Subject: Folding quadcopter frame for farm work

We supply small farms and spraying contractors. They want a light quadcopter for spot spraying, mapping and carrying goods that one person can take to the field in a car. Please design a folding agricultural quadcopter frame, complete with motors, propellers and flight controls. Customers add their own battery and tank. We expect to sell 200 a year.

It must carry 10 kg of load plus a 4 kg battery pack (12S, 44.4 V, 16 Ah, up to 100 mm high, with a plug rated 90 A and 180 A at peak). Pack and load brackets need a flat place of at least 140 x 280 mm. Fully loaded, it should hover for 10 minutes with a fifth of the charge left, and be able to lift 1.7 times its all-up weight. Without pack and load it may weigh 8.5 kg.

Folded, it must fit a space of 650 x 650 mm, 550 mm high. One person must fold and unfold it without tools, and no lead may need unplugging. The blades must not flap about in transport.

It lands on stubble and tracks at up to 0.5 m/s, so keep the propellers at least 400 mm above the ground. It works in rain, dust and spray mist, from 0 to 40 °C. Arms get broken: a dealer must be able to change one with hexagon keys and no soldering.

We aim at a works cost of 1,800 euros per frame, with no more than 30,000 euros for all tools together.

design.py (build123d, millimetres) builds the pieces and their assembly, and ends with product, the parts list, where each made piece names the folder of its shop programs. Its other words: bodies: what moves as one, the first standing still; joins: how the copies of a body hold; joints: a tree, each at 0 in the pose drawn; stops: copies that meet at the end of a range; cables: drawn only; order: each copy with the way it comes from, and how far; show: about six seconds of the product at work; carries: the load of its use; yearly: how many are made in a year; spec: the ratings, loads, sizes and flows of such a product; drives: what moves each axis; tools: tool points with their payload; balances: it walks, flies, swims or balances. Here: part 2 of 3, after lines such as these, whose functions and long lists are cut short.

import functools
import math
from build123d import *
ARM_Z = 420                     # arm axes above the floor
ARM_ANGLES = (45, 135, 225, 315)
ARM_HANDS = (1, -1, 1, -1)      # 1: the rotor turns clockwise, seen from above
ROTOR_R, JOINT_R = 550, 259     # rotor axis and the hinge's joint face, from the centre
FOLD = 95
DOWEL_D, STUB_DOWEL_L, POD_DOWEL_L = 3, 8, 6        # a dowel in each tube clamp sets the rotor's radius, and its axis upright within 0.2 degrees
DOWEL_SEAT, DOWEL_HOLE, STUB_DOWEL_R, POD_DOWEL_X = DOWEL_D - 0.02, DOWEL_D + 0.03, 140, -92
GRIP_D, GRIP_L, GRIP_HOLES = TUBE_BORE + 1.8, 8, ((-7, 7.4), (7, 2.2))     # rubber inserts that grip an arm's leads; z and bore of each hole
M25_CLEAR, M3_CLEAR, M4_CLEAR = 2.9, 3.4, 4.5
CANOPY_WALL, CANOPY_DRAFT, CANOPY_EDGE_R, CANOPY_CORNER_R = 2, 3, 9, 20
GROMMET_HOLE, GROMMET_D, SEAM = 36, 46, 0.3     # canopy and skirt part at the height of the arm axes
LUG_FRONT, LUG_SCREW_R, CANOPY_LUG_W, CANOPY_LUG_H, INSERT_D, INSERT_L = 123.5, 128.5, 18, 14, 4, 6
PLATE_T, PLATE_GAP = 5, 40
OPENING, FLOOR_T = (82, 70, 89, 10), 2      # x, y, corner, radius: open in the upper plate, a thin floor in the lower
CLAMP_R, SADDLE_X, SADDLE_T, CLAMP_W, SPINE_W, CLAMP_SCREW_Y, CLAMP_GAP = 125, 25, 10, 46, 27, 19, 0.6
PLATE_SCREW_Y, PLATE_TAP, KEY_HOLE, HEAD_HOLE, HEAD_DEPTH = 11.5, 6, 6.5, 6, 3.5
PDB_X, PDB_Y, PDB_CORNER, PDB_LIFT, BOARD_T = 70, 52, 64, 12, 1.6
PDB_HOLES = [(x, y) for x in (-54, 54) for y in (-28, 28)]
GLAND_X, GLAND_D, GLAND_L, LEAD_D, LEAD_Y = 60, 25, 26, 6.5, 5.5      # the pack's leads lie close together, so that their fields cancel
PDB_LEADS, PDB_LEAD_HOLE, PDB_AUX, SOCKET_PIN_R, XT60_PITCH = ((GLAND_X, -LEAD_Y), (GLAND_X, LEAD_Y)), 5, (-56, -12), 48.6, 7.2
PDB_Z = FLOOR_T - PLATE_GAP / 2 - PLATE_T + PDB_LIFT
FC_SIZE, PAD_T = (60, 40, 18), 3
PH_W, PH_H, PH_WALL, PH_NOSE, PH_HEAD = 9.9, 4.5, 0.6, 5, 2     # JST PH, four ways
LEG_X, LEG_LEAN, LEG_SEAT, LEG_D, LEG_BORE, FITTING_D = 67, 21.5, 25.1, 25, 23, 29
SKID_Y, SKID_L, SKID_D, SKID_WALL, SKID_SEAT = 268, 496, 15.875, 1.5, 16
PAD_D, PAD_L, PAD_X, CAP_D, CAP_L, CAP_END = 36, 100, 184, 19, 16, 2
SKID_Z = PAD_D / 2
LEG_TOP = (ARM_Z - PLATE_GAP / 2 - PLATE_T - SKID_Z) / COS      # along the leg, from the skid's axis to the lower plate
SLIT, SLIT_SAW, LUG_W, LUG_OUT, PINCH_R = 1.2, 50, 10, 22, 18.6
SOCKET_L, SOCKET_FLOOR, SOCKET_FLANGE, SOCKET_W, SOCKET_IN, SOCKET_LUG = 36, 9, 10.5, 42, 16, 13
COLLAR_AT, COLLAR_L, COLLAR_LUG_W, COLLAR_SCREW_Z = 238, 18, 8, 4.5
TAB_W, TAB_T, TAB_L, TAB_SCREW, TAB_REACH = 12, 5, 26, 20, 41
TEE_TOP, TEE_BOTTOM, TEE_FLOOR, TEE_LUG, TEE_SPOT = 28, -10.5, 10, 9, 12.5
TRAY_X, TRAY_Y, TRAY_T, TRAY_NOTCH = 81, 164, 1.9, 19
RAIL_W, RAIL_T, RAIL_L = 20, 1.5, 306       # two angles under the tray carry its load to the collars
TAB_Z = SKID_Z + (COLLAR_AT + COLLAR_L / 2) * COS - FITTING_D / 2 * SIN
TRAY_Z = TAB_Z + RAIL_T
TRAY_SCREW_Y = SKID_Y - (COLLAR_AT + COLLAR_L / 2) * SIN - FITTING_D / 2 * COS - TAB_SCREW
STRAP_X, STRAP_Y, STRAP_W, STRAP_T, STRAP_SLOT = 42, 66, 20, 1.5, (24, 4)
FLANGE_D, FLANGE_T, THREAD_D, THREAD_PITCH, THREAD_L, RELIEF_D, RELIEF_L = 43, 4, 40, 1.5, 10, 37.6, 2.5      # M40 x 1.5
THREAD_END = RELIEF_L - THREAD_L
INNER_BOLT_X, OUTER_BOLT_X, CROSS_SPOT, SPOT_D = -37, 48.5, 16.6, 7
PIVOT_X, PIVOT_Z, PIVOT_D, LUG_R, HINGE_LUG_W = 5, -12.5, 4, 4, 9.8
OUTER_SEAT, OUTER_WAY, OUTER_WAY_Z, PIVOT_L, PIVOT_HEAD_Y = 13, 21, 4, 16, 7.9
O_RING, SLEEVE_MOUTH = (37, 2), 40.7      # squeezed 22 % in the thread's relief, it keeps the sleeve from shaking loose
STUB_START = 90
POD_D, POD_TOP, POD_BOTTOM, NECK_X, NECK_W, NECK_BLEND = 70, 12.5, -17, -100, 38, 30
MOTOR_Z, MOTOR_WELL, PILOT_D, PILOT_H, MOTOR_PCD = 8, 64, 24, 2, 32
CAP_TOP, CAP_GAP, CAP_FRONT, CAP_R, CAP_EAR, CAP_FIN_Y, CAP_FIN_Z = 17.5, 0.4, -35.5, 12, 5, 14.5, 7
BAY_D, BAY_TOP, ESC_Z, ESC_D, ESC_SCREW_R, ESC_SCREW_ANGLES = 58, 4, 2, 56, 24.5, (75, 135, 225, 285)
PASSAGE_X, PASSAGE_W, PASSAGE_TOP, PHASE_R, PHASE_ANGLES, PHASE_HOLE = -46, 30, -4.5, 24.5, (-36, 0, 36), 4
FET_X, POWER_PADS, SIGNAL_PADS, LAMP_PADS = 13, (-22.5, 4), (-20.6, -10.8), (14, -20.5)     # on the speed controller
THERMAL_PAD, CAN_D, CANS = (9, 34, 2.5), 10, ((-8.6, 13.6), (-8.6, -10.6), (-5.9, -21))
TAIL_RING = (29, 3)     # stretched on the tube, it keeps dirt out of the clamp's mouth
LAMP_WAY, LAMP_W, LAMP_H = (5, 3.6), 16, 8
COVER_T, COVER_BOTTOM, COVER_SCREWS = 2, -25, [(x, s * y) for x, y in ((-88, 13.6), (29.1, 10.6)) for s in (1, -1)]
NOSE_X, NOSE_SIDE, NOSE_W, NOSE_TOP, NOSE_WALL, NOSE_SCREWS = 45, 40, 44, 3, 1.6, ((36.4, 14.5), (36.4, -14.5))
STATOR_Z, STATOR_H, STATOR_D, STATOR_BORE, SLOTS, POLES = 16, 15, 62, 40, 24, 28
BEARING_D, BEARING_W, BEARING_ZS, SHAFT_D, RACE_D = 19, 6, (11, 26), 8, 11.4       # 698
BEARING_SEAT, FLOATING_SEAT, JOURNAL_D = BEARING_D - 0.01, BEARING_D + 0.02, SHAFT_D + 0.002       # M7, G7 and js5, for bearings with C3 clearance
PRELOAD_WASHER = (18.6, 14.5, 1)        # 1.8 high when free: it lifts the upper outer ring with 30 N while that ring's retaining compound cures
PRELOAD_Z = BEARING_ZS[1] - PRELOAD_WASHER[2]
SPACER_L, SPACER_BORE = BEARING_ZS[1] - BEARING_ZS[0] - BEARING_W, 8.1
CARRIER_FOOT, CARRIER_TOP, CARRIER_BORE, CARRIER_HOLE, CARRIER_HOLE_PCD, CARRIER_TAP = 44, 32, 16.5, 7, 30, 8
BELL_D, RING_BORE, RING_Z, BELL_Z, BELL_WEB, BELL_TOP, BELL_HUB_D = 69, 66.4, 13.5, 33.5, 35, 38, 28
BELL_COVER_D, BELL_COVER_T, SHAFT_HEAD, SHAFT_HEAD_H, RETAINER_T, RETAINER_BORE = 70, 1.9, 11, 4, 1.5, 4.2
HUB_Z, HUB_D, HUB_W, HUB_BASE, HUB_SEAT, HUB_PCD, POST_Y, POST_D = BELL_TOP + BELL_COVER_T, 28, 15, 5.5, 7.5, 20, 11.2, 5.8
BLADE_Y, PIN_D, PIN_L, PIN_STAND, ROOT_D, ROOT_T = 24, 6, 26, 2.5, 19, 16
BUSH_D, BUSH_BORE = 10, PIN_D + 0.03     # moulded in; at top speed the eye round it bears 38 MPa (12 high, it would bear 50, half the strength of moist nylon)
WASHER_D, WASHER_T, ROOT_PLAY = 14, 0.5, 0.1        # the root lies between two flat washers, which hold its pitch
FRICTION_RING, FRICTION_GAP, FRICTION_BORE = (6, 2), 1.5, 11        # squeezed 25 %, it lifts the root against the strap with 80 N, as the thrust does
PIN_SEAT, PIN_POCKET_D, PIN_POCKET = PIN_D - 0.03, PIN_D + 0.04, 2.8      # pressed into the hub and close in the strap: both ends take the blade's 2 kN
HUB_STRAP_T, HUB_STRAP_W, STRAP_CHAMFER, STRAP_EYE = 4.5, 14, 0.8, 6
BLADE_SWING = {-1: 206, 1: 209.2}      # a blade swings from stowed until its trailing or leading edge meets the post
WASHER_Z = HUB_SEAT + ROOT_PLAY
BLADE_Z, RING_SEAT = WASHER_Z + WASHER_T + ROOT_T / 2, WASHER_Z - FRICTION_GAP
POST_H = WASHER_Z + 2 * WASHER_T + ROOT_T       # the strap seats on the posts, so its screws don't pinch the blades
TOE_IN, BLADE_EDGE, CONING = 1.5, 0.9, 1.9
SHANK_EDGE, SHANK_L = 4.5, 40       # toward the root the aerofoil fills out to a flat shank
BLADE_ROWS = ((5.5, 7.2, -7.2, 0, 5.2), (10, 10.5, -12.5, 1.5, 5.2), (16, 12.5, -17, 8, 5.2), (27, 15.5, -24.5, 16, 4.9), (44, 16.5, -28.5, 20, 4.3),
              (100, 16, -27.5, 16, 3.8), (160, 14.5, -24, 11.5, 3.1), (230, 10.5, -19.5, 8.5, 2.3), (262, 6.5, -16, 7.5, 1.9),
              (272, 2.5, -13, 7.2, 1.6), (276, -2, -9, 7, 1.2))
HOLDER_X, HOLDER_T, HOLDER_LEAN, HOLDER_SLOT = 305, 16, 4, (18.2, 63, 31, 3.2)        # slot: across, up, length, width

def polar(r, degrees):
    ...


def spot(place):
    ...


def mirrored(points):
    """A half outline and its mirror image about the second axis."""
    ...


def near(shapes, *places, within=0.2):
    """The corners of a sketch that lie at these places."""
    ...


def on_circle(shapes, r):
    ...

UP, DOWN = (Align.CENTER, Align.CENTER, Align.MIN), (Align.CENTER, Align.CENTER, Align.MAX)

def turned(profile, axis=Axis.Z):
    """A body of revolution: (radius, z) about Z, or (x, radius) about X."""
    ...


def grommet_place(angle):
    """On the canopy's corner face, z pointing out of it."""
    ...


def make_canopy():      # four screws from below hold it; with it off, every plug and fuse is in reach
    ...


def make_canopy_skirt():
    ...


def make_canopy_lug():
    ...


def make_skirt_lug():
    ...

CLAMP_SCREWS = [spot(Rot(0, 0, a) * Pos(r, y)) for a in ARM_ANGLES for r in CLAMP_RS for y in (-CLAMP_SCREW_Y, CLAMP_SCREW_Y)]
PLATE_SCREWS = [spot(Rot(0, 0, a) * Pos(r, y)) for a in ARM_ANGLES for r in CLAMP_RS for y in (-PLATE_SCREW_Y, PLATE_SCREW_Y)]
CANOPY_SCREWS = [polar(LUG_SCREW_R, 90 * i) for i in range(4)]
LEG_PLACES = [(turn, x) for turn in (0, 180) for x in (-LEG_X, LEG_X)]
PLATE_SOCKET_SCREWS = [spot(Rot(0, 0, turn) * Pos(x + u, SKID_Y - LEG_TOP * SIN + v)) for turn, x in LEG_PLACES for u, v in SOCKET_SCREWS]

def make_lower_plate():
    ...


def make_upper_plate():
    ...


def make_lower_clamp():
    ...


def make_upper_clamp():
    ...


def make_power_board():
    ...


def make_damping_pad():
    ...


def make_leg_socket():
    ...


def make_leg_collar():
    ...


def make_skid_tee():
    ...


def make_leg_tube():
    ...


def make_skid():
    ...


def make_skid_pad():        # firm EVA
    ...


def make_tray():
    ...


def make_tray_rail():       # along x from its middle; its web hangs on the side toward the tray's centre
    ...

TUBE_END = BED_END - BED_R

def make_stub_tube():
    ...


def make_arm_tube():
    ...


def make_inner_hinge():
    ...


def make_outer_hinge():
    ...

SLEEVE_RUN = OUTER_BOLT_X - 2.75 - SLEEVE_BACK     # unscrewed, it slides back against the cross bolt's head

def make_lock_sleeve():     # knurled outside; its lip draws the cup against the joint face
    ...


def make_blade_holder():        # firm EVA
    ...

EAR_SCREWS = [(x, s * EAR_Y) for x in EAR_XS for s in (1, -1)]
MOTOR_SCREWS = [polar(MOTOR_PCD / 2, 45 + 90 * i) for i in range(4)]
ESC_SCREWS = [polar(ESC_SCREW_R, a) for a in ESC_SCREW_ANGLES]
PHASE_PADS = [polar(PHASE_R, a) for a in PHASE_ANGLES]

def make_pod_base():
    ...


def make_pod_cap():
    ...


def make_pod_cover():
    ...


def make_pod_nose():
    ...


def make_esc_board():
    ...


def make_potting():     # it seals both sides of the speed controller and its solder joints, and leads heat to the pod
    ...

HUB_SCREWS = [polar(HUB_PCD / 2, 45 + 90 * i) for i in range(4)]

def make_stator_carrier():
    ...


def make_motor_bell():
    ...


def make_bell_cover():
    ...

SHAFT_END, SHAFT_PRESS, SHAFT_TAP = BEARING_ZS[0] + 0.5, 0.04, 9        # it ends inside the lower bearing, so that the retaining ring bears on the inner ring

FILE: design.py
def make_motor_shaft():
    r, head, top = SHAFT_D / 2, SHAFT_HEAD / 2 - 0.05, BELL_TOP + SHAFT_HEAD_H
    with BuildPart() as shaft:
        add(turned([(2, SHAFT_END), (r - 0.3, SHAFT_END), (JOURNAL_D / 2, SHAFT_END + 0.3), (JOURNAL_D / 2, CARRIER_TOP), (r + SHAFT_PRESS / 2, CARRIER_TOP + 0.3), (r + SHAFT_PRESS / 2, BELL_TOP), (head, BELL_TOP),
                    (head, top - 0.4), (head - 0.4, top), (0, top), (0, SHAFT_END + SHAFT_TAP + 2.5), (2, SHAFT_END + SHAFT_TAP + 2.5)]))
    return shaft.part


def make_bearing_spacer():      # the shaft screw clamps both inner rings through it, not through the balls
    with BuildPart() as spacer:
        with BuildSketch():
            Circle(RACE_D / 2)
            Circle(SPACER_BORE / 2, mode=Mode.SUBTRACT)
        extrude(amount=SPACER_L)
    return spacer.part


def make_retaining_ring():      # its screw is thread-locked and carries no torque
    with BuildPart() as ring:
        with BuildSketch():
            Circle(RACE_D / 2)
            Circle(RETAINER_BORE / 2, mode=Mode.SUBTRACT)
        extrude(amount=RETAINER_T)
    return ring.part


# ================================ propeller ================================

BLADE_PINS = [(0, -BLADE_Y), (0, BLADE_Y)]


def make_propeller_hub():
    with BuildPart() as hub:
        with BuildSketch():
            SlotCenterToCenter(2 * BLADE_Y, HUB_W, rotation=90)
            Circle(HUB_D / 2)
            fillet(on_circle(vertices(), HUB_D / 2), 7)
        extrude(amount=HUB_BASE)
        with BuildSketch():     # seats of the blades
            SlotCenterToCenter(2 * BLADE_Y, HUB_W, rotation=90)
            Rectangle(20, 2 * POST_Y, mode=Mode.SUBTRACT)
            with Locations((0, -POST_Y), (0, POST_Y)):
                Circle(POST_D / 2)
            fillet(near(vertices(), *((x, y) for x in (-POST_D / 2, POST_D / 2) for y in (-POST_Y, POST_Y))), 2.5)
        extrude(amount=HUB_SEAT)
        with Locations((0, -POST_Y), (0, POST_Y)):
            Cylinder(POST_D / 2, POST_H, align=UP)
        with Locations((0, -POST_Y, POST_H), (0, POST_Y, POST_H)):
            Cylinder(1.5, 9.5, align=DOWN, mode=Mode.SUBTRACT)
        with Locations([(x, y, RING_SEAT) for x, y in BLADE_PINS]):
            Cylinder(FRICTION_BORE / 2, FRICTION_GAP, align=UP, mode=Mode.SUBTRACT)
        for places, d in (([(0, 0)], SHAFT_HEAD), (HUB_SCREWS, M3_CLEAR), (BLADE_PINS, PIN_SEAT)):
            with Locations(*places):
                Cylinder(d / 2, 2 * POST_H, mode=Mode.SUBTRACT)
    return hub.part


def make_hub_strap():
    with BuildPart() as strap:
        with BuildSketch():
            SlotCenterToCenter(2 * BLADE_Y, HUB_STRAP_W, rotation=90)
            with Locations((0, -POST_Y), (0, POST_Y)):
                Circle(M3_CLEAR / 2, mode=Mode.SUBTRACT)
            Circle(STRAP_EYE / 2, mode=Mode.SUBTRACT)
        extrude(amount=HUB_STRAP_T)
        chamfer(faces().sort_by(Axis.Z)[-1].outer_wire().edges(), STRAP_CHAMFER)
        with Locations(*BLADE_PINS):
            Cylinder(PIN_POCKET_D / 2, PIN_POCKET, align=UP, mode=Mode.SUBTRACT)
    return strap.part


def blade_stations(count=26):
    """Rows that crowd toward root and tip, on curves through BLADE_ROWS that never overshoot them."""
    rates = [[(v - u) / (b[0] - a[0]) for u, v in zip(a, b)] for a, b in zip(BLADE_ROWS, BLADE_ROWS[1:])]
    slopes = [rates[0], *([2 * p * q / (p + q) if p * q > 0 else 0 for p, q in zip(a, b)] for a, b in zip(rates, rates[1:])), rates[-1]]
    root, tip, rows = BLADE_ROWS[0][0], BLADE_ROWS[-1][0], []
    for i in range(count):
        f = i / (count - 1)
        s = root + (tip - root) * (0.15 * f + 0.85 * (1 - math.cos(math.pi * f)) / 2)
        k = max(j for j in range(len(rates)) if BLADE_ROWS[j][0] <= s + 1e-6)
        h = BLADE_ROWS[k + 1][0] - BLADE_ROWS[k][0]
        t = (s - BLADE_ROWS[k][0]) / h
        rows.append([(1 + 2 * t) * (1 - t) ** 2 * a + t * (1 - t) ** 2 * h * p + t * t * (3 - 2 * t) * b + t * t * (t - 1) * h * q
                     for a, b, p, q in zip(BLADE_ROWS[k], BLADE_ROWS[k + 1], slopes[k], slopes[k + 1])])
    return rows


def blade_point(row, u, side):
    """On the aerofoil: u runs from the leading to the trailing edge; side is 1 above, -1 below, 0 on the camber line."""
    s, lead, trail, pitch, thick = row
    y = lead + (trail - lead) * u
    camber = 0.16 * (lead - trail) * u * (1 - u) * min(1, (s - BLADE_ROWS[0][0]) / 40)
    fullness = 2.6 * math.sqrt(u) * (1 - u) if side else 0
    z = y * math.tan(math.radians(pitch)) + camber + max(s - 10, 0) * math.tan(math.radians(CONING))
    rim = BLADE_EDGE + (SHANK_EDGE - BLADE_EDGE) * max(0, 1 - (s - BLADE_ROWS[0][0]) / SHANK_L) ** 2
    return Vector(s, y, z + side * (rim + (thick - rim) * fullness) / 2)


@functools.cache
def make_blade_ccw():
    chord, sections = (0, 0.03, 0.12, 0.3, 0.55, 0.8, 1), []
    for row in blade_stations():
        upper, lower = ([blade_point(row, u, side) for u in chord] for side in (1, -1))
        skins = [Edge.make_spline(points, parameters=[u ** 0.75 for u in chord]) for points in (upper, lower)]
        sections.append(Face(Wire([skins[0], Edge.make_line(upper[-1], lower[-1]), skins[1], Edge.make_line(lower[0], upper[0])])))
    with BuildPart() as blade:
        loft(sections)
        Cylinder(ROOT_D / 2, ROOT_T)
        Cylinder(BUSH_D / 2, 2 * ROOT_T, mode=Mode.SUBTRACT)
    return blade.part


def make_blade_cw():
    return mirror(make_blade_ccw(), Plane.XZ)


def make_blade_bush():      # knurled outside
    with BuildPart() as bush:
        Cylinder(BUSH_D / 2, ROOT_T)
        Cylinder(BUSH_BORE / 2, ROOT_T, mode=Mode.SUBTRACT)
    return bush.part


# ================================ bought parts ================================

SCREW_HEADS = {"ISO4762": {2.5: (4.5, 2.5, 2), 3: (5.5, 3, 2.5)}, "ISO7380": {2.5: (4.7, 1.4, 1.5), 3: (5.7, 1.65, 2), 4: (7.6, 2.2, 2.5)},
               "ISO10642": {3: (6.72, 1.86, 2)}}        # diameter, height, key


def make_screw(standard, d, length):
    head, high, key = SCREW_HEADS[standard][d]
    r, shank = head / 2, [(0, -length), (0.38 * d, -length), (d / 2, 0.12 * d - length)]
    top, outline = {"ISO4762": (high, [(d / 2, 0), (r, 0), (r, 0.9 * high), (0.9 * r, high), (0, high)]),
                    "ISO7380": (high, [(d / 2, 0), (r, 0), (r, 0.15 * high), (0.91 * r, 0.4 * high), (0.7 * r, 0.76 * high), (0.45 * r, high), (0, high)]),
                    "ISO10642": (0, [(d / 2, -high), (r, 0), (0, 0)])}[standard]
    with BuildPart() as screw:
        add(turned(shank + outline))
        with BuildSketch(Plane.XY.offset(top)):
            RegularPolygon(key / 2, 6, major_radius=False)
        extrude(amount=-0.55 * high, mode=Mode.SUBTRACT)
    return screw.part


def make_tapping_screw():
    return turned([(0, -6.5), (0.2, -6.5), (1.1, -4.8), (1.1, 0), (2.1, 0), (2.1, 1.05), (1.4, 1.8), (0, 1.8)])


def make_pivot_screw():     # low-head shoulder screw, thread-locked; its shoulder lies in both cheeks of the fork
    with BuildPart() as screw:
        add(turned([(0, -PIVOT_L - 4), (1.5, -PIVOT_L - 4), (1.5, -PIVOT_L), (1.98, -PIVOT_L), (1.98, 0), (3, 0), (3, 1.7), (2.7, 2), (0, 2)]))
        with BuildSketch(Plane.XY.offset(2)):
            RegularPolygon(1.25, 6, major_radius=False)
        extrude(amount=-1.5, mode=Mode.SUBTRACT)
    return screw.part


def make_lock_nut(d):
    flats, body, high = {3: (5.5, 2.4, 4), 4: (7, 3.2, 5)}[d]
    with BuildPart() as nut:
        with BuildSketch():
            RegularPolygon(flats / 2, 6, major_radius=False)
        extrude(amount=body)
        Cylinder(0.45 * flats, high, align=UP)
        Cylinder(d / 2, high, align=UP, mode=Mode.SUBTRACT)
    return nut.part


def make_hexagon(flats, bore, high):
    with BuildPart() as nut:
        with BuildSketch():
            RegularPolygon(flats / 2, 6, major_radius=False)
            Circle(bore / 2, mode=Mode.SUBTRACT)
        extrude(amount=high)
    return nut.part


def make_gland():
    """M25 with a two-hole insert, drawn shut on its leads."""
    r = GLAND_D / 2
    with BuildPart() as gland:
        add(turned([(0, -10), (r, -10), (r, 8), (r + 2, 8), (r + 2, GLAND_L - 6), (r - 2, GLAND_L), (0, GLAND_L)]))
        with BuildSketch():
            RegularPolygon(r + 2, 6, major_radius=False)
        extrude(amount=5)
        with Locations((0, -LEAD_Y), (0, LEAD_Y)):
            Cylinder(LEAD_D / 2, 2 * GLAND_L, mode=Mode.SUBTRACT)
    return gland.part


def make_lead_grip():
    """Slit to its holes, it goes over the leads and is squeezed into the tube."""
    with BuildPart() as grip:
        with BuildSketch(Plane.YZ):
            Circle(GRIP_D / 2)
            for z, d in GRIP_HOLES:
                with Locations((0, z)):
                    Circle(d / 2, mode=Mode.SUBTRACT)
        extrude(amount=GRIP_L)
    return grip.part


def make_insert():
    return turned([(1.5, 0), (INSERT_D / 2, 0), (INSERT_D / 2, -INSERT_L), (1.5, -INSERT_L)])


def make_o_ring(bore, cord):
    return Solid.make_torus((bore + cord) / 2, cord / 2)


def make_ring(d, bore, high):
    return turned([(bore / 2, 0), (d / 2, 0), (d / 2, high), (bore / 2, high)])


def make_dowel(d, length):
    return turned([(0, 0), (0.4 * d, 0), (d / 2, 0.1 * d), (d / 2, length - 0.1 * d), (0.4 * d, length), (0, length)])


def make_grommet(flange, hole, bore, wall):
    """z = 0 is the outer face of the wall that it sits in."""
    r = flange / 2
    return turned([(bore / 2, -wall - 2), (r - 2, -wall - 2), (r - 2, -wall), (hole / 2, -wall), (hole / 2, 0), (r, 0), (r, 1), (r - 2, 2.8), (bore / 2, 3.6)])


def make_end_cap():
    r = CAP_D / 2
    return turned([(0, 0), (CAP_END, 0), (CAP_END, r - 1), (CAP_END - 1, r), (CAP_END - CAP_L, r), (CAP_END - CAP_L, SKID_D / 2 - 0.3), (0, SKID_D / 2 - 0.3)], Axis.X)


def make_stator():
    with BuildPart() as stator:
        with BuildSketch(Plane.XY.offset(STATOR_Z)):
            Circle(STATOR_D / 2)
            with PolarLocations(STATOR_D / 2, SLOTS, 180 / SLOTS):
                Rectangle(16, 1.4, mode=Mode.SUBTRACT)
            Circle(STATOR_BORE / 2, mode=Mode.SUBTRACT)
        extrude(amount=STATOR_H)
        with Locations((0, 0, STATOR_Z + STATOR_H / 2)), PolarLocations(26.4, SLOTS):       # coils
            Box(6, 4.4, STATOR_H + 5)
    return stator.part


def make_magnet_ring():
    with BuildPart() as ring:
        add(turned([(RING_BORE / 2, RING_Z), (BELL_D / 2, RING_Z), (BELL_D / 2, BELL_Z), (RING_BORE / 2, BELL_Z)]))
        with Locations((0, 0, STATOR_Z + STATOR_H / 2)), PolarLocations(STATOR_D / 2 + 1.5, POLES):
            Box(2.2, 5.6, STATOR_H)
    return ring.part


def make_case(length, width, high, radius=2):
    with BuildPart() as case:
        with BuildSketch():
            RectangleRounded(length, width, radius)
        extrude(amount=high)
    return case.part


def make_plug(length, width, high, nose=0, wall=1):
    """A plug or socket along +x, keyed by two bevelled corners. A positive nose stands out at -x, a negative one is the hollow at +x."""
    def section(inset):
        y, low, top, key = width / 2 - inset, inset, high - inset, 2 * wall
        return [(-y, low), (y - key, low), (y, low + key), (y, top - key), (y - key, top), (-y, top)]
    with BuildPart() as plug:
        with BuildSketch(Plane.YZ):
            Polygon(*section(0), align=None)
        extrude(amount=length)
        if nose:
            with BuildSketch(Plane.YZ.offset(0 if nose > 0 else length)):
                Polygon(*section(wall - 0.01 if nose > 0 else wall), align=None)
            extrude(amount=-abs(nose), mode=Mode.ADD if nose > 0 else Mode.SUBTRACT)
    return plug.part


# the mouths of the flight controller's sockets: four throttles, power, compass, receiver
FC_SOCKETS = [*(Pos(math.copysign(FC_SIZE[0] / 2, x), math.copysign(13, y), 10) * Rot(0, 0, 180 * (x < 0)) for x, y in (polar(1, a) for a in ARM_ANGLES)),
              *(Rot(0, 0, a) * Pos(side / 2, 0, 10) for a, side in ((180, FC_SIZE[0]), (90, FC_SIZE[1]), (270, FC_SIZE[1])))]


def make_flight_controller():
    case, socket = make_case(*FC_SIZE, 3), make_plug(PH_NOSE, PH_W - 2 * PH_WALL, PH_H - 2 * PH_WALL, wall=PH_WALL)
    with BuildPart() as controller:
        add(case)
        add([place * Pos(-PH_NOSE, 0, PH_WALL) * socket for place in FC_SOCKETS], mode=Mode.SUBTRACT)
    return controller.part


def make_lamp():
    with BuildPart() as lamp:
        with BuildSketch(Plane.YZ.offset(NOSE_X - 7)):
            Trapezoid(LAMP_W + 0.9, LAMP_H - 0.05, 87, align=(Align.CENTER, Align.MIN))
        extrude(amount=6.5)
    return lamp.part


def make_battery_strap():
    """An open loop for the pack, through the tray's slots; z = 0 is the tray's underside."""
    with BuildPart() as strap:
        with BuildSketch(Plane.YZ):
            Polygon(*mirrored([(STRAP_Y + 0.75, -STRAP_T), (STRAP_Y + 0.75, TRAY_T), (98, TRAY_T), (113, 78), (96, 116), (40, 124)]), align=None)
            fillet(vertices().filter_by(lambda v: v.Y > 10), 25)
            fillet(near(vertices(), (-98, TRAY_T), (98, TRAY_T)), 20)
            fillet(vertices().filter_by(lambda v: v.Y < 0), STRAP_T + 0.2)
            offset(amount=-STRAP_T, kind=Kind.INTERSECTION, mode=Mode.SUBTRACT)
        extrude(amount=STRAP_W / 2, both=True)
        with Locations(Pos(0, -104.5, 38) * Rot(-79, 0, 0)):     # buckle
            Box(STRAP_W + 6, 12, 4)
    return strap.part


# ================================ places ================================

CENTRE = Pos(0, 0, ARM_Z)
ARMS = [CENTRE * Rot(0, 0, a) for a in ARM_ANGLES]
HINGES = [arm * Pos(JOINT_R, 0, 0) for arm in ARMS]
PODS = [arm * Pos(ROTOR_R, 0, 0) for arm in ARMS]
HUBS = [pod * Pos(0, 0, HUB_Z) for pod in PODS]
LEGS = [Rot(0, 0, turn) * Pos(x, SKID_Y, SKID_Z) * Rot(LEG_LEAN, 0, 0) for turn, x in LEG_PLACES]
SKIDS = [Rot(0, 0, turn) * Pos(0, SKID_Y, SKID_Z) * Rot(LEG_LEAN, 0, 0) for turn in (0, 180)]
LOWER_Z, UPPER_Z = ARM_Z - PLATE_GAP / 2, ARM_Z + PLATE_GAP / 2     # the plates' inner faces
BOARD_TOP, BELLY_Z = ARM_Z + PDB_Z + BOARD_T, LOWER_Z - PLATE_T
FLIP, TO_X, TO_Y = Rot(180, 0, 0), Rot(0, 90, 0), Rot(-90, 0, 0)    # turn a screw's head down, to +x, to +y
TRAY_SCREWS = [spot(Rot(0, 0, turn) * Pos(x, TRAY_SCREW_Y)) for turn, x in LEG_PLACES]
SOCKET_R, XT60, XT90 = 48, (16, 15.5, 8.2), (30, 21, 10.5)
# Compass and receiver lie under the canopy's shoulders, above both plates and away from the pack's current.
GPS_D, GPS_H, GPS_AT, RECEIVER, RECEIVER_AT, PMU, PMU_AT = 50, 14, (0, 96), (42, 28, 12), (0, -96), (26, 40, 13), (-98, 0)
CONTROLLER, AUX_SOCKET = Pos(0, 0, BOARD_TOP + PAD_T), Pos(PDB_AUX[0] + PH_H / 2, PDB_AUX[1], BOARD_TOP) * Rot(0, -90, 0)
SIGNAL_PLUGS = [*(CONTROLLER * socket for socket in FC_SOCKETS), AUX_SOCKET * Pos(PH_NOSE + 1, 0, 0)]
LUGS = [CENTRE * Pos(x, y) * Rot(0, 0, 90 * i - 90) for i, (x, y) in enumerate(CANOPY_SCREWS)]
GRIP_RS = (STUB_DOWEL_R - DOWEL_D / 2 - GRIP_L, ROTOR_R + TUBE_END - GRIP_L - 6)        # against the stub's dowel, and in the arm's far end
HOLDER_PLACE = Rot(HOLDER_LEAN, 0, 0) * Plane.YZ.offset(-HOLDER_T / 2).location
BATTERY_PLUG = Pos(TRAY_X - 4, 62, TRAY_Z + TRAY_T) * Rot(0, 0, 90) * Rot(0, -90, 0) * Pos(0, 0, -XT90[2] / 2)


def blade_places(hand):
    return [hub * Pos(0, s * BLADE_Y, BLADE_Z) * Rot(0, 0, 180 + s * TOE_IN) for hub, h in zip(HUBS, ARM_HANDS) if h == hand for s in (-1, 1)]


def copies(piece, places):
    return [place * piece for place in places]


def on_each(frames, *places):
    return [frame * place for frame in frames for place in places]


def at(points, z, turn=Rot(0, 0, 0)):
    return [Pos(x, y, z) * turn for x, y in points]


if __name__ == "__main__":
    cap_3x10, cap_3x25 = make_screw("ISO4762", 3, 10), make_screw("ISO4762", 3, 25)
    assembly = Compound(children=[
        Pos(0, 0, BELLY_Z) * make_lower_plate(),  # Lower plate-1
        Pos(0, 0, UPPER_Z) * make_upper_plate(),  # Upper plate-1
        CENTRE * make_canopy(),  # Canopy-1
        CENTRE * make_canopy_skirt(),  # Canopy skirt-1
        *copies(make_canopy_lug(), LUGS),  # Canopy lug
        *copies(make_skirt_lug(), LUGS),  # Skirt lug
        *copies(make_insert(), on_each(LUGS, FLIP)),  # Canopy insert
        *copies(make_screw("ISO4762", 3, 30), at(CANOPY_SCREWS, BELLY_Z, FLIP)),  # Canopy screw
        *copies(make_grommet(GROMMET_D, GROMMET_HOLE, 29, CANOPY_WALL), [CENTRE * grommet_place(a) for a in ARM_ANGLES]),  # Arm grommet
        *copies(make_lower_clamp(), on_each(ARMS, Pos(CLAMP_R, 0, 0) * FLIP)),  # Lower clamp
        *copies(make_upper_clamp(), on_each(ARMS, Pos(CLAMP_R, 0, 0))),  # Upper clamp
        *copies(make_dowel(DOWEL_D, STUB_DOWEL_L), on_each(ARMS, Pos(STUB_DOWEL_R, 0, -PLATE_GAP / 2))),  # Stub dowel
        *copies(cap_3x25, at(CLAMP_SCREWS, UPPER_Z - HEAD_DEPTH)),  # Clamp screw
        *copies(make_screw("ISO7380", 3, 10), at(PLATE_SCREWS, BELLY_Z, FLIP) + at(PLATE_SCREWS, UPPER_Z + PLATE_T)),  # Plate screw
        Pos(0, 0, ARM_Z + PDB_Z) * make_power_board(),  # Power board-1
        *copies(make_ring(6, 3.2, PDB_LIFT), at(PDB_HOLES, BELLY_Z + FLOOR_T)),  # Board spacer
        *copies(cap_3x25, at(PDB_HOLES, BOARD_TOP)),  # Board screw
        *copies(make_lock_nut(3), at(PDB_HOLES, BELLY_Z, FLIP)),  # Board nut
        *copies(make_plug(*XT60, -7), on_each(ARMS, Pos(SOCKET_R, 0, PDB_Z + BOARD_T))),  # Arm socket
        *copies(make_plug(12, *XT60[1:], 7), on_each(ARMS, Pos(SOCKET_R + XT60[0], 0, PDB_Z + BOARD_T))),  # Arm plug
        Pos(0, 0, BOARD_TOP) * make_damping_pad(),  # Damping pad-1
        CONTROLLER * make_flight_controller(),  # Flight controller-1
        AUX_SOCKET * make_plug(PH_NOSE + 1, PH_W, PH_H, -PH_NOSE, PH_WALL),  # Module socket-1
        *copies(make_plug(PH_HEAD, PH_W, PH_H, PH_NOSE, PH_WALL), SIGNAL_PLUGS),  # Signal plug
        Pos(*RECEIVER_AT, UPPER_Z + PLATE_T) * make_case(*RECEIVER),  # Receiver-1
        Pos(*PMU_AT, LOWER_Z) * make_case(*PMU),  # Power module-1
        Pos(*GPS_AT, UPPER_Z + PLATE_T) * turned([(0, 0), (GPS_D / 2, 0), (GPS_D / 2, GPS_H - 4), (GPS_D / 2 - 6, GPS_H), (0, GPS_H)]),  # Satellite compass-1
        Pos(GLAND_X, 0, BELLY_Z) * FLIP * make_gland(),  # Lead gland-1
        Pos(GLAND_X, 0, BELLY_Z + FLOOR_T) * Rot(0, 0, 30) * make_hexagon(32, GLAND_D, 6),  # Gland nut-1
        BATTERY_PLUG * make_plug(*XT90),  # Battery plug-1
        *copies(make_leg_socket(), on_each(LEGS, Pos(0, 0, LEG_TOP))),  # Leg socket
        *copies(make_screw("ISO7380", 3, 12), at(PLATE_SOCKET_SCREWS, LOWER_Z)),  # Socket screw
        *copies(make_leg_tube(), on_each(LEGS, Pos(0, 0, TEE_FLOOR) * Rot(0, -90, 0))),  # Leg tube
        *copies(cap_3x10, on_each(LEGS, Pos(LUG_W / 2, PINCH_R, LEG_TOP - SOCKET_L + SOCKET_LUG / 2) * TO_X)),  # Socket pinch screw
        *copies(make_leg_collar(), on_each(LEGS, Pos(0, 0, COLLAR_AT))),  # Leg collar
        *copies(make_screw("ISO4762", 2.5, 8), on_each(LEGS, *(Pos(COLLAR_LUG_W / 2, PINCH_R, COLLAR_AT + s * COLLAR_SCREW_Z) * TO_X for s in (-1, 1)))),  # Collar screw
        Pos(0, 0, TRAY_Z) * make_tray(),  # Tray-1
        *copies(make_tray_rail(), [Rot(0, 0, a) * Pos(LEG_X - RAIL_W / 2, 0, TRAY_Z) * Rot(0, 0, 90) * FLIP for a in (0, 180)]),  # Tray rail
        *copies(make_screw("ISO7380", 4, 20), at(TRAY_SCREWS, TRAY_Z + TRAY_T)),  # Tray screw
        *copies(make_lock_nut(4), at(TRAY_SCREWS, TAB_Z - TAB_T, FLIP)),  # Tray nut
        *copies(make_battery_strap(), at([(-STRAP_X, 0), (STRAP_X, 0)], TRAY_Z)),  # Battery strap
        *copies(make_skid_tee(), LEGS),  # Skid tee
        *copies(cap_3x10, on_each(LEGS, Pos(-PINCH_R, LUG_W / 2, TEE_TOP - TEE_LUG / 2) * TO_Y)),  # Tee pinch screw
        *copies(make_screw("ISO7380", 3, 25), on_each(LEGS, Pos(0, TEE_SPOT, 0) * TO_Y)),  # Skid screw
        *copies(make_skid(), on_each(SKIDS, Pos(-SKID_L / 2, 0, 0))),  # Skid
        *copies(make_skid_pad(), on_each(SKIDS, *(Pos(x - PAD_L / 2, 0, 0) for x in (-PAD_X, 0, PAD_X)))),  # Skid pad
        *copies(make_end_cap(), on_each(SKIDS, *(Rot(0, 0, a) * Pos(SKID_L / 2, 0, 0) for a in (180, 0)))),  # End cap
        *copies(make_stub_tube(), on_each(ARMS, Pos(STUB_START, 0, 0))),  # Stub tube
        *copies(make_inner_hinge(), HINGES),  # Inner hinge
        *copies(make_o_ring(*O_RING), on_each(HINGES, Pos(RELIEF_L / 2 - THREAD_L, 0, 0) * TO_X)),  # Sleeve O-ring
        *copies(make_screw("ISO4762", 3, 40), on_each(HINGES, *(Pos(x, 0, CROSS_SPOT) for x in (INNER_BOLT_X, OUTER_BOLT_X)))),  # Cross bolt
        *copies(make_lock_nut(3), on_each(HINGES, *(Pos(x, 0, -CROSS_SPOT) * FLIP * Rot(0, 0, 30) for x in (INNER_BOLT_X, OUTER_BOLT_X)))),  # Cross nut
        *copies(make_outer_hinge(), HINGES),  # Outer hinge
        *copies(make_pivot_screw(), on_each(HINGES, Pos(PIVOT_X, PIVOT_L / 2, PIVOT_Z) * TO_Y)),  # Pivot screw
        *copies(make_lock_sleeve(), HINGES),  # Lock sleeve
        *copies(make_arm_tube(), on_each(HINGES, Pos(OUTER_SEAT, 0, 0))),  # Arm tube
        *copies(make_lead_grip(), on_each(ARMS, *(Pos(r, 0, 0) for r in GRIP_RS))),  # Lead grip
        *copies(make_o_ring(*TAIL_RING), on_each(PODS, Pos(NECK_X - TAIL_RING[1] / 2, 0, 0) * TO_X)),  # Tail ring
        *copies(make_dowel(DOWEL_D, POD_DOWEL_L), on_each(PODS, Pos(POD_DOWEL_X, 0, POD_BOTTOM))),  # Pod dowel
        *copies(make_pod_base(), PODS),  # Pod base
        *copies(make_pod_cap(), PODS),  # Pod cap
        *copies(make_screw("ISO4762", 3, 12), on_each(PODS, *at(EAR_SCREWS, CAP_EAR))),  # Pod screw
        *copies(make_pod_cover(), PODS),  # Pod cover
        *copies(make_screw("ISO7380", 2.5, 6), on_each(PODS, *at(COVER_SCREWS, POD_BOTTOM - COVER_T, FLIP))),  # Cover screw
        *copies(make_pod_nose(), PODS),  # Pod nose
        *copies(make_tapping_screw(), on_each(PODS, *at(NOSE_SCREWS, POD_BOTTOM - COVER_T, FLIP))),  # Nose screw
        *copies(make_lamp(), on_each(PODS, Pos(0, 0, POD_BOTTOM))),  # Lamp
        *copies(make_esc_board(), on_each(PODS, Pos(0, 0, ESC_Z) * FLIP)),  # ESC board
        *copies(make_case(*THERMAL_PAD), on_each(PODS, Pos(FET_X, 0, ESC_Z))),  # Thermal pad
        *copies(make_potting(), PODS),  # Potting
        *copies(make_ring(PHASE_HOLE + 0.3, 2.4, MOTOR_Z - BAY_TOP), on_each(PODS, *at(PHASE_PADS, BAY_TOP))),  # Lead seal
        *copies(make_screw("ISO4762", 2.5, 6), on_each(PODS, *at(ESC_SCREWS, ESC_Z - BOARD_T, FLIP))),  # ESC screw
        *copies(make_stator_carrier(), PODS),  # Stator carrier
        *copies(make_screw("ISO10642", 3, 10), on_each(PODS, *at(MOTOR_SCREWS, BAY_TOP + 0.04, FLIP))),  # Motor screw
        *copies(make_stator(), PODS),  # Motor stator
        *copies(make_ring(BEARING_D, 12.1, BEARING_W), on_each(PODS, *(Pos(0, 0, z) for z in BEARING_ZS))),  # Bearing outer ring
        *copies(make_ring(11.5, SHAFT_D, BEARING_W), on_each(PODS, *(Pos(0, 0, z) for z in BEARING_ZS))),  # Bearing inner ring
        *copies(make_bearing_spacer(), on_each(PODS, Pos(0, 0, BEARING_ZS[0] + BEARING_W))),  # Bearing spacer
        *copies(make_ring(*PRELOAD_WASHER), on_each(PODS, Pos(0, 0, PRELOAD_Z))),  # Preload washer
        *copies(make_magnet_ring(), PODS),  # Motor rotor
        *copies(make_motor_bell(), PODS),  # Motor bell
        *copies(make_motor_shaft(), PODS),  # Motor shaft
        *copies(make_retaining_ring(), on_each(PODS, Pos(0, 0, BEARING_ZS[0] - RETAINER_T))),  # Retaining ring
        *copies(make_screw("ISO7380", 4, 8), on_each(PODS, Pos(0, 0, BEARING_ZS[0] - RETAINER_T) * FLIP)),  # Shaft screw
        *copies(make_bell_cover(), on_each(PODS, Pos(0, 0, BELL_TOP))),  # Bell cover
        *copies(make_propeller_hub(), HUBS),  # Propeller hub
        *copies(make_screw("ISO4762", 3, 12), on_each(HUBS, *at(HUB_SCREWS, HUB_BASE))),  # Hub screw
        *copies(make_dowel(PIN_D, PIN_L), on_each(HUBS, *at(BLADE_PINS, POST_H + PIN_STAND - PIN_L))),  # Blade pin
        *copies(make_ring(WASHER_D, 6.2, WASHER_T), on_each(HUBS, *at(BLADE_PINS, WASHER_Z), *at(BLADE_PINS, POST_H - WASHER_T))),  # Blade washer
        *copies(make_o_ring(*FRICTION_RING), on_each(HUBS, *at(BLADE_PINS, RING_SEAT + FRICTION_GAP / 2))),  # Friction ring
        *copies(make_blade_cw(), blade_places(1)),  # Blade CW
        *copies(make_blade_ccw(), blade_places(-1)),  # Blade CCW
        *copies(make_blade_bush(), on_each(HUBS, *at(BLADE_PINS, BLADE_Z))),  # Blade bush
        *copies(make_hub_strap(), on_each(HUBS, Pos(0, 0, POST_H))),  # Hub strap

        *copies(make_screw("ISO4762", 3, 10), on_each(HUBS, *at([(0, -POST_Y), (0, POST_Y)], POST_H + HUB_STRAP_T))),  # Strap screw
        *copies(make_blade_holder(), [arm * Pos(HOLDER_X + HOLDER_T / 2, 0, 0) * Rot(0, 0, 90 - 90 * hand) * HOLDER_PLACE for arm, hand in zip(ARMS, ARM_HANDS)]),  # Blade holder
    ])


# ================================ the product ================================

def one(name, k, each=1, i=0):
    """Copy i of those that arm or leg k has."""
    return f"{name}-{k * each + i + 1}"


def own(name, k, each):
    return [one(name, k, each, i) for i in range(each)]


def every(name, count):
    return own(name, 0, count)


def blade(k, i):
    return one("Blade CW" if ARM_HANDS[k] > 0 else "Blade CCW", k // 2, 2, i)


def point(frame, x=0, y=0, z=0):
    return [round(v, 3) for v in (frame * Pos(x, y, z)).position]


def way(frame, x, y, z):
    return [round(v, 5) for v in ((frame * Pos(x, y, z)).position - frame.position).normalized()]


def put(names, frame, direction, travel):
    return {"put": [names] if isinstance(names, str) else names, "from": way(frame, *direction), "travel": travel}


def made(name, material, finish, **more):
    return {name: {"folder": name.lower().replace(" ", "_"), "material": material, "finish": finish, **more}}


def thread(male, d, pitch, start, end):
    return {"male": male, "d": d, "pitch": pitch, "from": start, "to": end}


FOUR, WORLD = range(4), Pos(0, 0, 0)
ABOVE, BELOW, OUTWARD, INWARD = (0, 0, 1), (0, 0, -1), (1, 0, 0), (-1, 0, 0)
PULL_OFF, PULL_OFF_L = (-5, 0, 1), 128      # a foam holder is pulled in off the blade tips and up off the tube
ALLOY, BLACK, STEEL, CARBON = "aluminium 6061-T6", "black anodised", "stainless steel", "#26272a plastic"
LAMINATE = "phenolic laminate"
MOTOR = "frameless outrunner motor 6215, 180 rpm/V, 50 V 2400 W"
# A rotor lifts 52 N at 4,050 rpm and 1.4 N m, which hovers 21 kg, and 117 N at 6,100 rpm and 3.2 N m. The motor gives 0.053 N m an ampere: 31 A rated, 61 A peak.
PEAK_THRUST, RATED_TORQUE, PEAK_TORQUE, TOP_RPM, TRAY_KG = 117, 1.6, 3.2, 6100, 14      # on the tray: 10 kg of load and the 4 kg pack
# Every screw that goes into a tapped hole is thread-locked. The lock sleeves and their hinges are greased.
SCREWS = {"Clamp screw": "ISO4762 M3x25", "Plate screw": "ISO7380 M3x10", "Canopy screw": "ISO4762 M3x30", "Stub dowel": "ISO2338 3x8", "Pod dowel": "ISO2338 3x6",
          "Board screw": "ISO4762 M3x25", "Board nut": "ISO10511 M3", "Socket screw": "ISO7380 M3x12",
          "Socket pinch screw": "ISO4762 M3x10", "Collar screw": "ISO4762 M2.5x8", "Tray screw": "ISO7380 M4x20", "Tray nut": "ISO10511 M4", "Tee pinch screw": "ISO4762 M3x10",
          "Skid screw": "ISO7380 M3x25", "Cross bolt": "ISO4762 M3x40", "Cross nut": "ISO10511 M3", "Pod screw": "ISO4762 M3x12", "Cover screw": "ISO7380 M2.5x6",
          "Nose screw": "TAPPING 2.2x6.5", "ESC screw": "ISO4762 M2.5x6", "Motor screw": "ISO10642 M3x10", "Shaft screw": "ISO7380 M4x8", "Hub screw": "ISO4762 M3x12",
          "Blade pin": "ISO2338 6x26", "Strap screw": "ISO4762 M3x10"}

PIECES = {
    **{k: v for name in ("Canopy", "Canopy skirt", "Canopy lug", "Skirt lug") for k, v in made(name, "ABS", "white plastic").items()},
    **made("Lower plate", LAMINATE, CARBON), **made("Upper plate", LAMINATE, CARBON),
    **{k: v for name in ("Lower clamp", "Upper clamp", "Leg socket", "Leg collar", "Skid tee", "Tray", "Pod base", "Pod cap", "Stator carrier", "Motor bell", "Bell cover",
                         "Propeller hub", "Hub strap", "Stub tube", "Arm tube", "Leg tube", "Tray rail") for k, v in made(name, ALLOY, BLACK).items()},
    **made("Inner hinge", "aluminium 7075-T6", BLACK, threads=[thread(True, THREAD_D, THREAD_PITCH, [0, 0, 0], [THREAD_END, 0, 0])]),
    **made("Outer hinge", "aluminium 7075-T6", BLACK),
    **made("Lock sleeve", ALLOY, BLACK, threads=[thread(False, THREAD_D, THREAD_PITCH, [THREAD_END, 0, 0], [1, 0, 0])]),
    **made("Skid", ALLOY, "aluminium"), **made("Skid pad", "foam", "#2b2d30 plastic"), **made("Blade holder", "foam", "#232426 plastic"), **made("Damping pad", "foam", "grey plastic"),
    **made("Motor shaft", "stainless steel 303", STEEL), **made("Retaining ring", "stainless steel 303", STEEL), **made("Bearing spacer", ALLOY, "aluminium"),
    **made("Pod cover", "PA6-GF30", "black plastic"), **made("Pod nose", "PA6-GF30", "black plastic"),
    **made("Blade CW", "PA6-GF30", "#353a42 plastic"), **made("Blade CCW", "PA6-GF30", "#353a42 plastic"),
    **made("Blade bush", "brass C360", "brass"),
    **made("Power board", "FR4", "black"), **made("ESC board", "FR4", "green"),
    **{name: {"bought": size, "finish": STEEL} for name, size in SCREWS.items()},
    "Pivot screw": {"bought": "low-head shoulder screw 4 x 16, M3 x 4, class 12.9, black zinc flake", "material": "alloy steel 42CrMo4", "finish": "black paint",
                    "threads": [thread(True, 3, 0.5, [0, 0, -PIVOT_L], [0, 0, -PIVOT_L - 4])]},
    "Sleeve O-ring": {"bought": "ORING 37x2", "material": "rubber EPDM"},
    "Blade washer": {"bought": "nylon shim washer 6.2 x 14 x 0.5", "material": "PA6", "finish": "black plastic"},
    "Friction ring": {"bought": "ORING 6x2", "material": "rubber EPDM"},
    "Tail ring": {"bought": "ORING 29x3", "material": "rubber EPDM"},
    "Canopy insert": {"bought": "INSERT M3x6"},
    "Bearing outer ring": {"bought": "BEARING 698"}, "Bearing inner ring": {"bought": "BEARING 698"},       # sealed, clearance C3
    "Preload washer": {"bought": "wave washer for a 19 mm bearing, 14.5 x 18.6 x 0.2, free height 1.8", "material": "stainless spring steel 301", "finish": STEEL, "grams": 0.2},
    "Motor stator": {"bought": MOTOR, "finish": "copper", "grams": 185}, "Motor rotor": {"bought": MOTOR, "finish": "black paint", "grams": 80},
    "Arm grommet": {"bought": "rubber grommet 29 x 36 x 2", "material": "rubber EPDM", "finish": "black rubber"},
    "Lead gland": {"bought": "polyamide cable gland M25 x 1.5 with a two-hole insert 2 x 6.5", "material": "PA6", "finish": "black plastic", "grams": 15,
                   "threads": [thread(True, GLAND_D, 1.5, [0, 0, 0], [0, 0, -10])]},
    "Gland nut": {"bought": "polyamide gland nut M25 x 1.5", "material": "PA6", "finish": "black plastic", "threads": [thread(False, GLAND_D, 1.5, [0, 0, 0], [0, 0, 6])]},
    "Lead grip": {"bought": "slit two-hole cable sealing insert for a 28 mm bore, 8 long", "material": "rubber EPDM", "finish": "black rubber"},
    "Potting": {"bought": "two-part heat-conducting silicone potting compound", "material": "silicone", "finish": "black rubber"},
    "Lead seal": {"bought": "silicone sleeve 2.4 x 4.3 x 4", "material": "silicone", "finish": "black rubber"},
    "End cap": {"bought": "rubber tube cap 16 x 16", "material": "rubber EPDM", "finish": "black rubber"},
    "Board spacer": {"bought": "nylon spacer 6 x 3.2 x 12", "material": "PA6", "finish": "black plastic"},
    "Thermal pad": {"bought": "self-adhesive silicone thermal pad 34 x 9 x 2.5, 6 W/mK", "material": "silicone", "finish": "blue plastic"},
    "Battery strap": {"bought": "hook-and-loop battery strap 20 x 650 with buckle", "material": "fabric", "finish": "black rubber", "grams": 14},
    "Arm socket": {"bought": "XT60PW board socket, 60 A", "material": "PA6", "finish": "yellow plastic", "grams": 5},
    "Arm plug": {"bought": "XT60 plug, 60 A", "material": "PA6", "finish": "yellow plastic", "grams": 4},
    "Module socket": {"bought": "JST PH board socket, four ways, 100 V 2 A", "material": "PA6", "finish": "white plastic"},
    "Signal plug": {"bought": "JST PH plug, four ways, 100 V 2 A", "material": "PA6", "finish": "white plastic"},
    "Battery plug": {"bought": "XT90-S anti-spark plug for a 12S pack, 50 V 90 A, 180 A peak", "material": "PA6", "finish": "#f0b020 plastic", "grams": 15},
    "Flight controller": {"bought": "flight controller with gyros, accelerometers and barometer, 5 V 3 W", "finish": "dark grey paint", "grams": 75},
    "Receiver": {"bought": "radio receiver 2.4 GHz, 5 V 0.5 W", "finish": "black plastic", "grams": 16},
    "Power module": {"bought": "power module, 12S to 5 V 3 A, passing on the pack's volts and amperes", "finish": "black plastic", "grams": 30},
    "Satellite compass": {"bought": "GNSS receiver with compass, 5 V 0.5 W", "finish": "black plastic", "grams": 35},
    "Lamp": {"bought": "LED position lamp module 12 V 0.5 W", "material": "PC", "finish": "#4a4f55 plastic", "grams": 2},
}

BODIES, JOINS, JOINTS, STOPS, DRIVES, CABLES = {"frame": ["Lower plate-1"]}, [], [], [], [], []
for k in FOUR:
    n, hinge, pod, hub = k + 1, HINGES[k], PODS[k], HUBS[k]
    BODIES[f"arm {n}"] = [*(one(p, k) for p in ("Outer hinge", "Pivot screw", "Arm tube", "Pod base", "Pod cap", "Pod cover", "Pod nose", "Lamp", "ESC board", "Thermal pad", "Stator carrier", "Motor stator",
                                                "Potting", "Preload washer", "Pod dowel", "Tail ring")),
                          *(c for p, each in (("Pod screw", 4), ("Cover screw", 4), ("Nose screw", 2), ("ESC screw", 4), ("Motor screw", 4), ("Bearing outer ring", 2), ("Lead seal", 3)) for c in own(p, k, each)),
                          one("Cross bolt", k, 2, 1), one("Cross nut", k, 2, 1), one("Lead grip", k, 2, 1)]
    BODIES[f"sleeve {n}"] = [one("Lock sleeve", k)]
    BODIES[f"rotor {n}"] = [*(one(p, k) for p in ("Motor bell", "Motor rotor", "Motor shaft", "Bearing spacer", "Retaining ring", "Shaft screw", "Bell cover", "Propeller hub", "Hub strap")),
                            *(c for p, each in (("Bearing inner ring", 2), ("Hub screw", 4), ("Blade pin", 2), ("Blade washer", 4), ("Friction ring", 2), ("Strap screw", 2)) for c in own(p, k, each))]
    BODIES[f"holder {n}"] = [one("Blade holder", k)]
    JOINS += [[one("Stub tube", k), one("Inner hinge", k), "glue"], [one("Arm tube", k), one("Outer hinge", k), "glue"],
              *([one("Stub tube", k), one(p, k), "clamp"] for p in ("Upper clamp", "Lower clamp")), *([c, one("Pod base", k), "press"] for c in own("Lead seal", k, 3)),
              [one("Arm grommet", k), one("Stub tube", k), "press"], [one("Arm tube", k), one("Pod base", k), "clamp"], [one("Arm tube", k), one("Pod cap", k), "clamp"],
              [one("Motor stator", k), one("Stator carrier", k), "glue"], [one("Motor rotor", k), one("Motor bell", k), "glue"], [one("Motor shaft", k), one("Motor bell", k), "press"],
              *([c, one("Stator carrier", k), how] for c, how in zip(own("Bearing outer ring", k, 2), ("press", "glue"))),
              *([c, one("Motor shaft", k), "press"] for c in own("Bearing inner ring", k, 2)),
              *([c, one("Propeller hub", k), "press"] for c in own("Blade pin", k, 2)), [one("Lamp", k), one("Pod nose", k), "glue"],
              *([one(p, k), one("Pod base", k), "glue"] for p in ("Thermal pad", "Potting")),
              [one("Stub dowel", k), one("Lower clamp", k), "press"], [one("Pod dowel", k), one("Pod base", k), "press"], [one("Tail ring", k), one("Arm tube", k), "press"],
              *([one("Lead grip", k, 2, i), one(p, k), "press"] for i, p in enumerate(("Stub tube", "Arm tube"))),
              *([one("Blade bush", k, 2, i), blade(k, i), "overmould"] for i in range(2)),
              [one("Canopy lug", k), "Canopy-1", "glue"], [one("Skirt lug", k), "Canopy skirt-1", "glue"], [one("Canopy insert", k), one("Canopy lug", k), "press"],
              [one("Arm socket", k), "Power board-1", "solder"], [one("Arm plug", k), one("Arm socket", k), "press"],
              *([one("Leg tube", k), one(p, k), "clamp"] for p in ("Leg socket", "Leg collar", "Skid tee")), [one("End cap", k), one("Skid", k // 2), "press"]]
    JOINTS += [{"name": f"fold {n}", "type": "hinge", "on": "frame", "moves": f"arm {n}", "at": point(hinge, PIVOT_X, 0, PIVOT_Z), "axis": way(hinge, 0, 1, 0), "range": [0, FOLD],
                "after": {f"lock {n}.slide": SLEEVE_RUN}, "holds_by": [one("Lock sleeve", k), one("Inner hinge", k)]},
               # a union nut: its first five turns screw off the inner hinge, and only then is it free to slide along the arm
               {"name": f"lock {n}", "type": "turn-slide", "on": f"arm {n}", "moves": f"sleeve {n}", "at": point(hinge), "axis": way(hinge, *OUTWARD), "range": [0, SLEEVE_RUN]},
               {"name": f"rotor {n}", "type": "hinge", "on": f"arm {n}", "moves": f"rotor {n}", "at": point(pod, z=STATOR_Z), "axis": [0, 0, -ARM_HANDS[k]]},
               # the foam is lifted off the arm, with the blades flexing, and then drawn off their tips
               {"name": f"holder {n}", "type": "slide", "on": f"arm {n}", "moves": f"holder {n}", "at": point(ARMS[k], HOLDER_X), "axis": way(hinge, *PULL_OFF), "range": [0, PULL_OFF_L], "loose": True}]
    STOPS += [{"joint": f"fold {n}", "at": angle, "between": [one("Outer hinge", k), one("Inner hinge", k)]} for angle in (0, FOLD)]
    STOPS.append({"joint": f"lock {n}.slide", "at": SLEEVE_RUN, "between": [one("Lock sleeve", k), one("Cross bolt", k, 2, 1)]})
    for i, (side, tag) in enumerate(((-1, "a"), (1, "b"))):
        BODIES[f"blade {n}{tag}"] = [blade(k, i), one("Blade bush", k, 2, i)]
        JOINTS.append({"name": f"blade {n}{tag}", "type": "hinge", "on": f"rotor {n}", "moves": f"blade {n}{tag}", "at": point(hub, 0, side * BLADE_Y, BLADE_Z), "axis": [0, 0, -side],
                       "range": [0, BLADE_SWING[side * ARM_HANDS[k]]], "holds_by": [one("Blade washer", k, 4, i), blade(k, i)]})
        STOPS.append({"joint": f"blade {n}{tag}", "at": JOINTS[-1]["range"][1], "between": [blade(k, i), one("Propeller hub", k)]})
    DRIVES.append({"joint": f"rotor {n}", "by": [one("Motor stator", k), one("Motor rotor", k)], "rated": RATED_TORQUE, "peak": PEAK_TORQUE, "speed": 6 * TOP_RPM, "brake": False})
JOINS += [["Damping pad-1", "Power board-1", "glue"], ["Flight controller-1", "Damping pad-1", "glue"], ["Receiver-1", "Upper plate-1", "glue"], ["Power module-1", "Lower plate-1", "glue"],
          ["Module socket-1", "Power board-1", "solder"], *([c, "Flight controller-1", "press"] for c in every("Signal plug", 7)), ["Signal plug-8", "Module socket-1", "press"],
          ["Satellite compass-1", "Upper plate-1", "glue"], *([one("Skid pad", k), one("Skid", k // 3), "press"] for k in range(6)),
          *([c, "Tray-1", "rests"] for c in every("Battery strap", 2)),      # each strap is threaded through two slots in the tray and buckled
          ["Battery plug-1", "Tray-1", "rests"]]      # without a pack the plug hangs on its leads and only touches the tray


def arm_steps(k):
    """One arm is built on the bench: motor, pod, hinge, then the pod on its tube."""
    pod = PODS[k]
    bearings = [[one("Bearing outer ring", k, 2, i), one("Bearing inner ring", k, 2, i)] for i in range(2)]
    bolts = [[put(one("Cross bolt", k, 2, i), pod, ABOVE, 45), put(one("Cross nut", k, 2, i), pod, BELOW, 15)] for i in range(2)]
    bell = [{"put": [one("Motor bell", k)]}, put(one("Motor shaft", k), pod, ABOVE, 40), put(one("Motor rotor", k), pod, BELOW, 30)]
    motor = [{"put": [one("Stator carrier", k)]}, put(one("Motor stator", k), pod, ABOVE, 30),
             put(bearings[0], pod, BELOW, 20), put(one("Bearing spacer", k), pod, ABOVE, 20), put(one("Preload washer", k), pod, ABOVE, 20), put(bearings[1], pod, ABOVE, 20),
             {"group": f"bell {k + 1}", "steps": bell}, put(f"@bell {k + 1}", pod, ABOVE, 40), put(one("Retaining ring", k), pod, BELOW, 15), put(one("Shaft screw", k), pod, BELOW, 20)]
    cover = [{"put": [one("Pod nose", k)]}, put(one("Lamp", k), pod, BELOW, 15), put(one("Pod cover", k), pod, BELOW, 15), put(own("Nose screw", k, 2), pod, BELOW, 15)]
    drive = [{"put": [one("Pod base", k)]}, put(one("Pod dowel", k), pod, BELOW, 15), put(own("Lead seal", k, 3), pod, ABOVE, 15),
             {"group": f"motor {k + 1}", "steps": motor}, put(f"@motor {k + 1}", pod, ABOVE, 20), put(own("Motor screw", k, 4), pod, BELOW, 35),
             put(one("Thermal pad", k), pod, BELOW, 30), put(one("ESC board", k), pod, BELOW, 30), put(own("ESC screw", k, 4), pod, BELOW, 30), {"put": [one("Potting", k)], "in_place": "poured"},
             {"group": f"cover {k + 1}", "steps": cover}, put(f"@cover {k + 1}", pod, BELOW, 30), put(own("Cover screw", k, 4), pod, BELOW, 15)]
    stub = [{"put": [one("Inner hinge", k)]}, put(one("Sleeve O-ring", k), pod, OUTWARD, 25), put(one("Stub tube", k), pod, INWARD, 45), *bolts[0]]
    return [{"put": [one("Outer hinge", k)]}, put(one("Arm tube", k), pod, OUTWARD, 55),
            {"group": f"stub {k + 1}", "steps": stub}, put(f"@stub {k + 1}", pod, INWARD, 20), put(one("Pivot screw", k), pod, (0, 1, 0), 30),
            put(one("Lock sleeve", k), pod, OUTWARD, 270), *bolts[1], put(one("Tail ring", k), pod, OUTWARD, 70), put(one("Arm grommet", k), pod, INWARD, 100),
            put(one("Lead grip", k, 2, 0), pod, INWARD, 55), put(one("Lead grip", k, 2, 1), pod, OUTWARD, 20),
            {"group": f"pod {k + 1}", "steps": drive}, put(f"@pod {k + 1}", pod, BELOW, 70), put(one("Pod cap", k), pod, ABOVE, 30), put(own("Pod screw", k, 4), pod, ABOVE, 20)]


def propeller_steps(k):
    pod = PODS[k]
    hub = [{"put": [one("Propeller hub", k)]}, put(own("Blade pin", k, 2), pod, ABOVE, 25)]
    washers, blades = own("Blade washer", k, 4), []
    for i in ((1 + ARM_HANDS[k]) // 2, (1 - ARM_HANDS[k]) // 2):
        name = f"moulding {k + 1}{'ab'[i]}"
        blades += [{"group": name, "steps": [{"put": [one("Blade bush", k, 2, i)]}, put(blade(k, i), pod, ABOVE, 20)]}, put(f"@{name}", pod, ABOVE, 40)]
    return [put(one("Bell cover", k), pod, ABOVE, 15), {"group": f"hub {k + 1}", "steps": hub}, put(f"@hub {k + 1}", pod, ABOVE, 15), put(own("Hub screw", k, 4), pod, ABOVE, 30),
            put(own("Friction ring", k, 2), pod, ABOVE, 25), put(washers[:2], pod, ABOVE, 25), *blades, put(washers[2:], pod, ABOVE, 20),
            put(one("Hub strap", k), pod, ABOVE, 15), put(own("Strap screw", k, 2), pod, ABOVE, 20)]


def skid_steps(s):
    skid = SKIDS[s]
    return [{"put": [one("Skid", s)]}, put(one("Skid pad", s, 3, 1), skid, OUTWARD, 310),
            *(step for i, side in enumerate((INWARD, OUTWARD)) for step in (
                put(one("Skid tee", s, 2, i), skid, side, 215), put(one("Skid screw", s, 2, i), skid, (0, 1, 0), 40), put(one("Skid pad", s, 3, 2 * i), skid, side, 125), put(one("End cap", s, 2, i), skid, side, 25)))]


def shell_steps(shell, lug):
    return [{"put": [shell]}, *(put(one(lug, k), LUGS[k], (0, -1, 0), 15) for k in FOUR)]
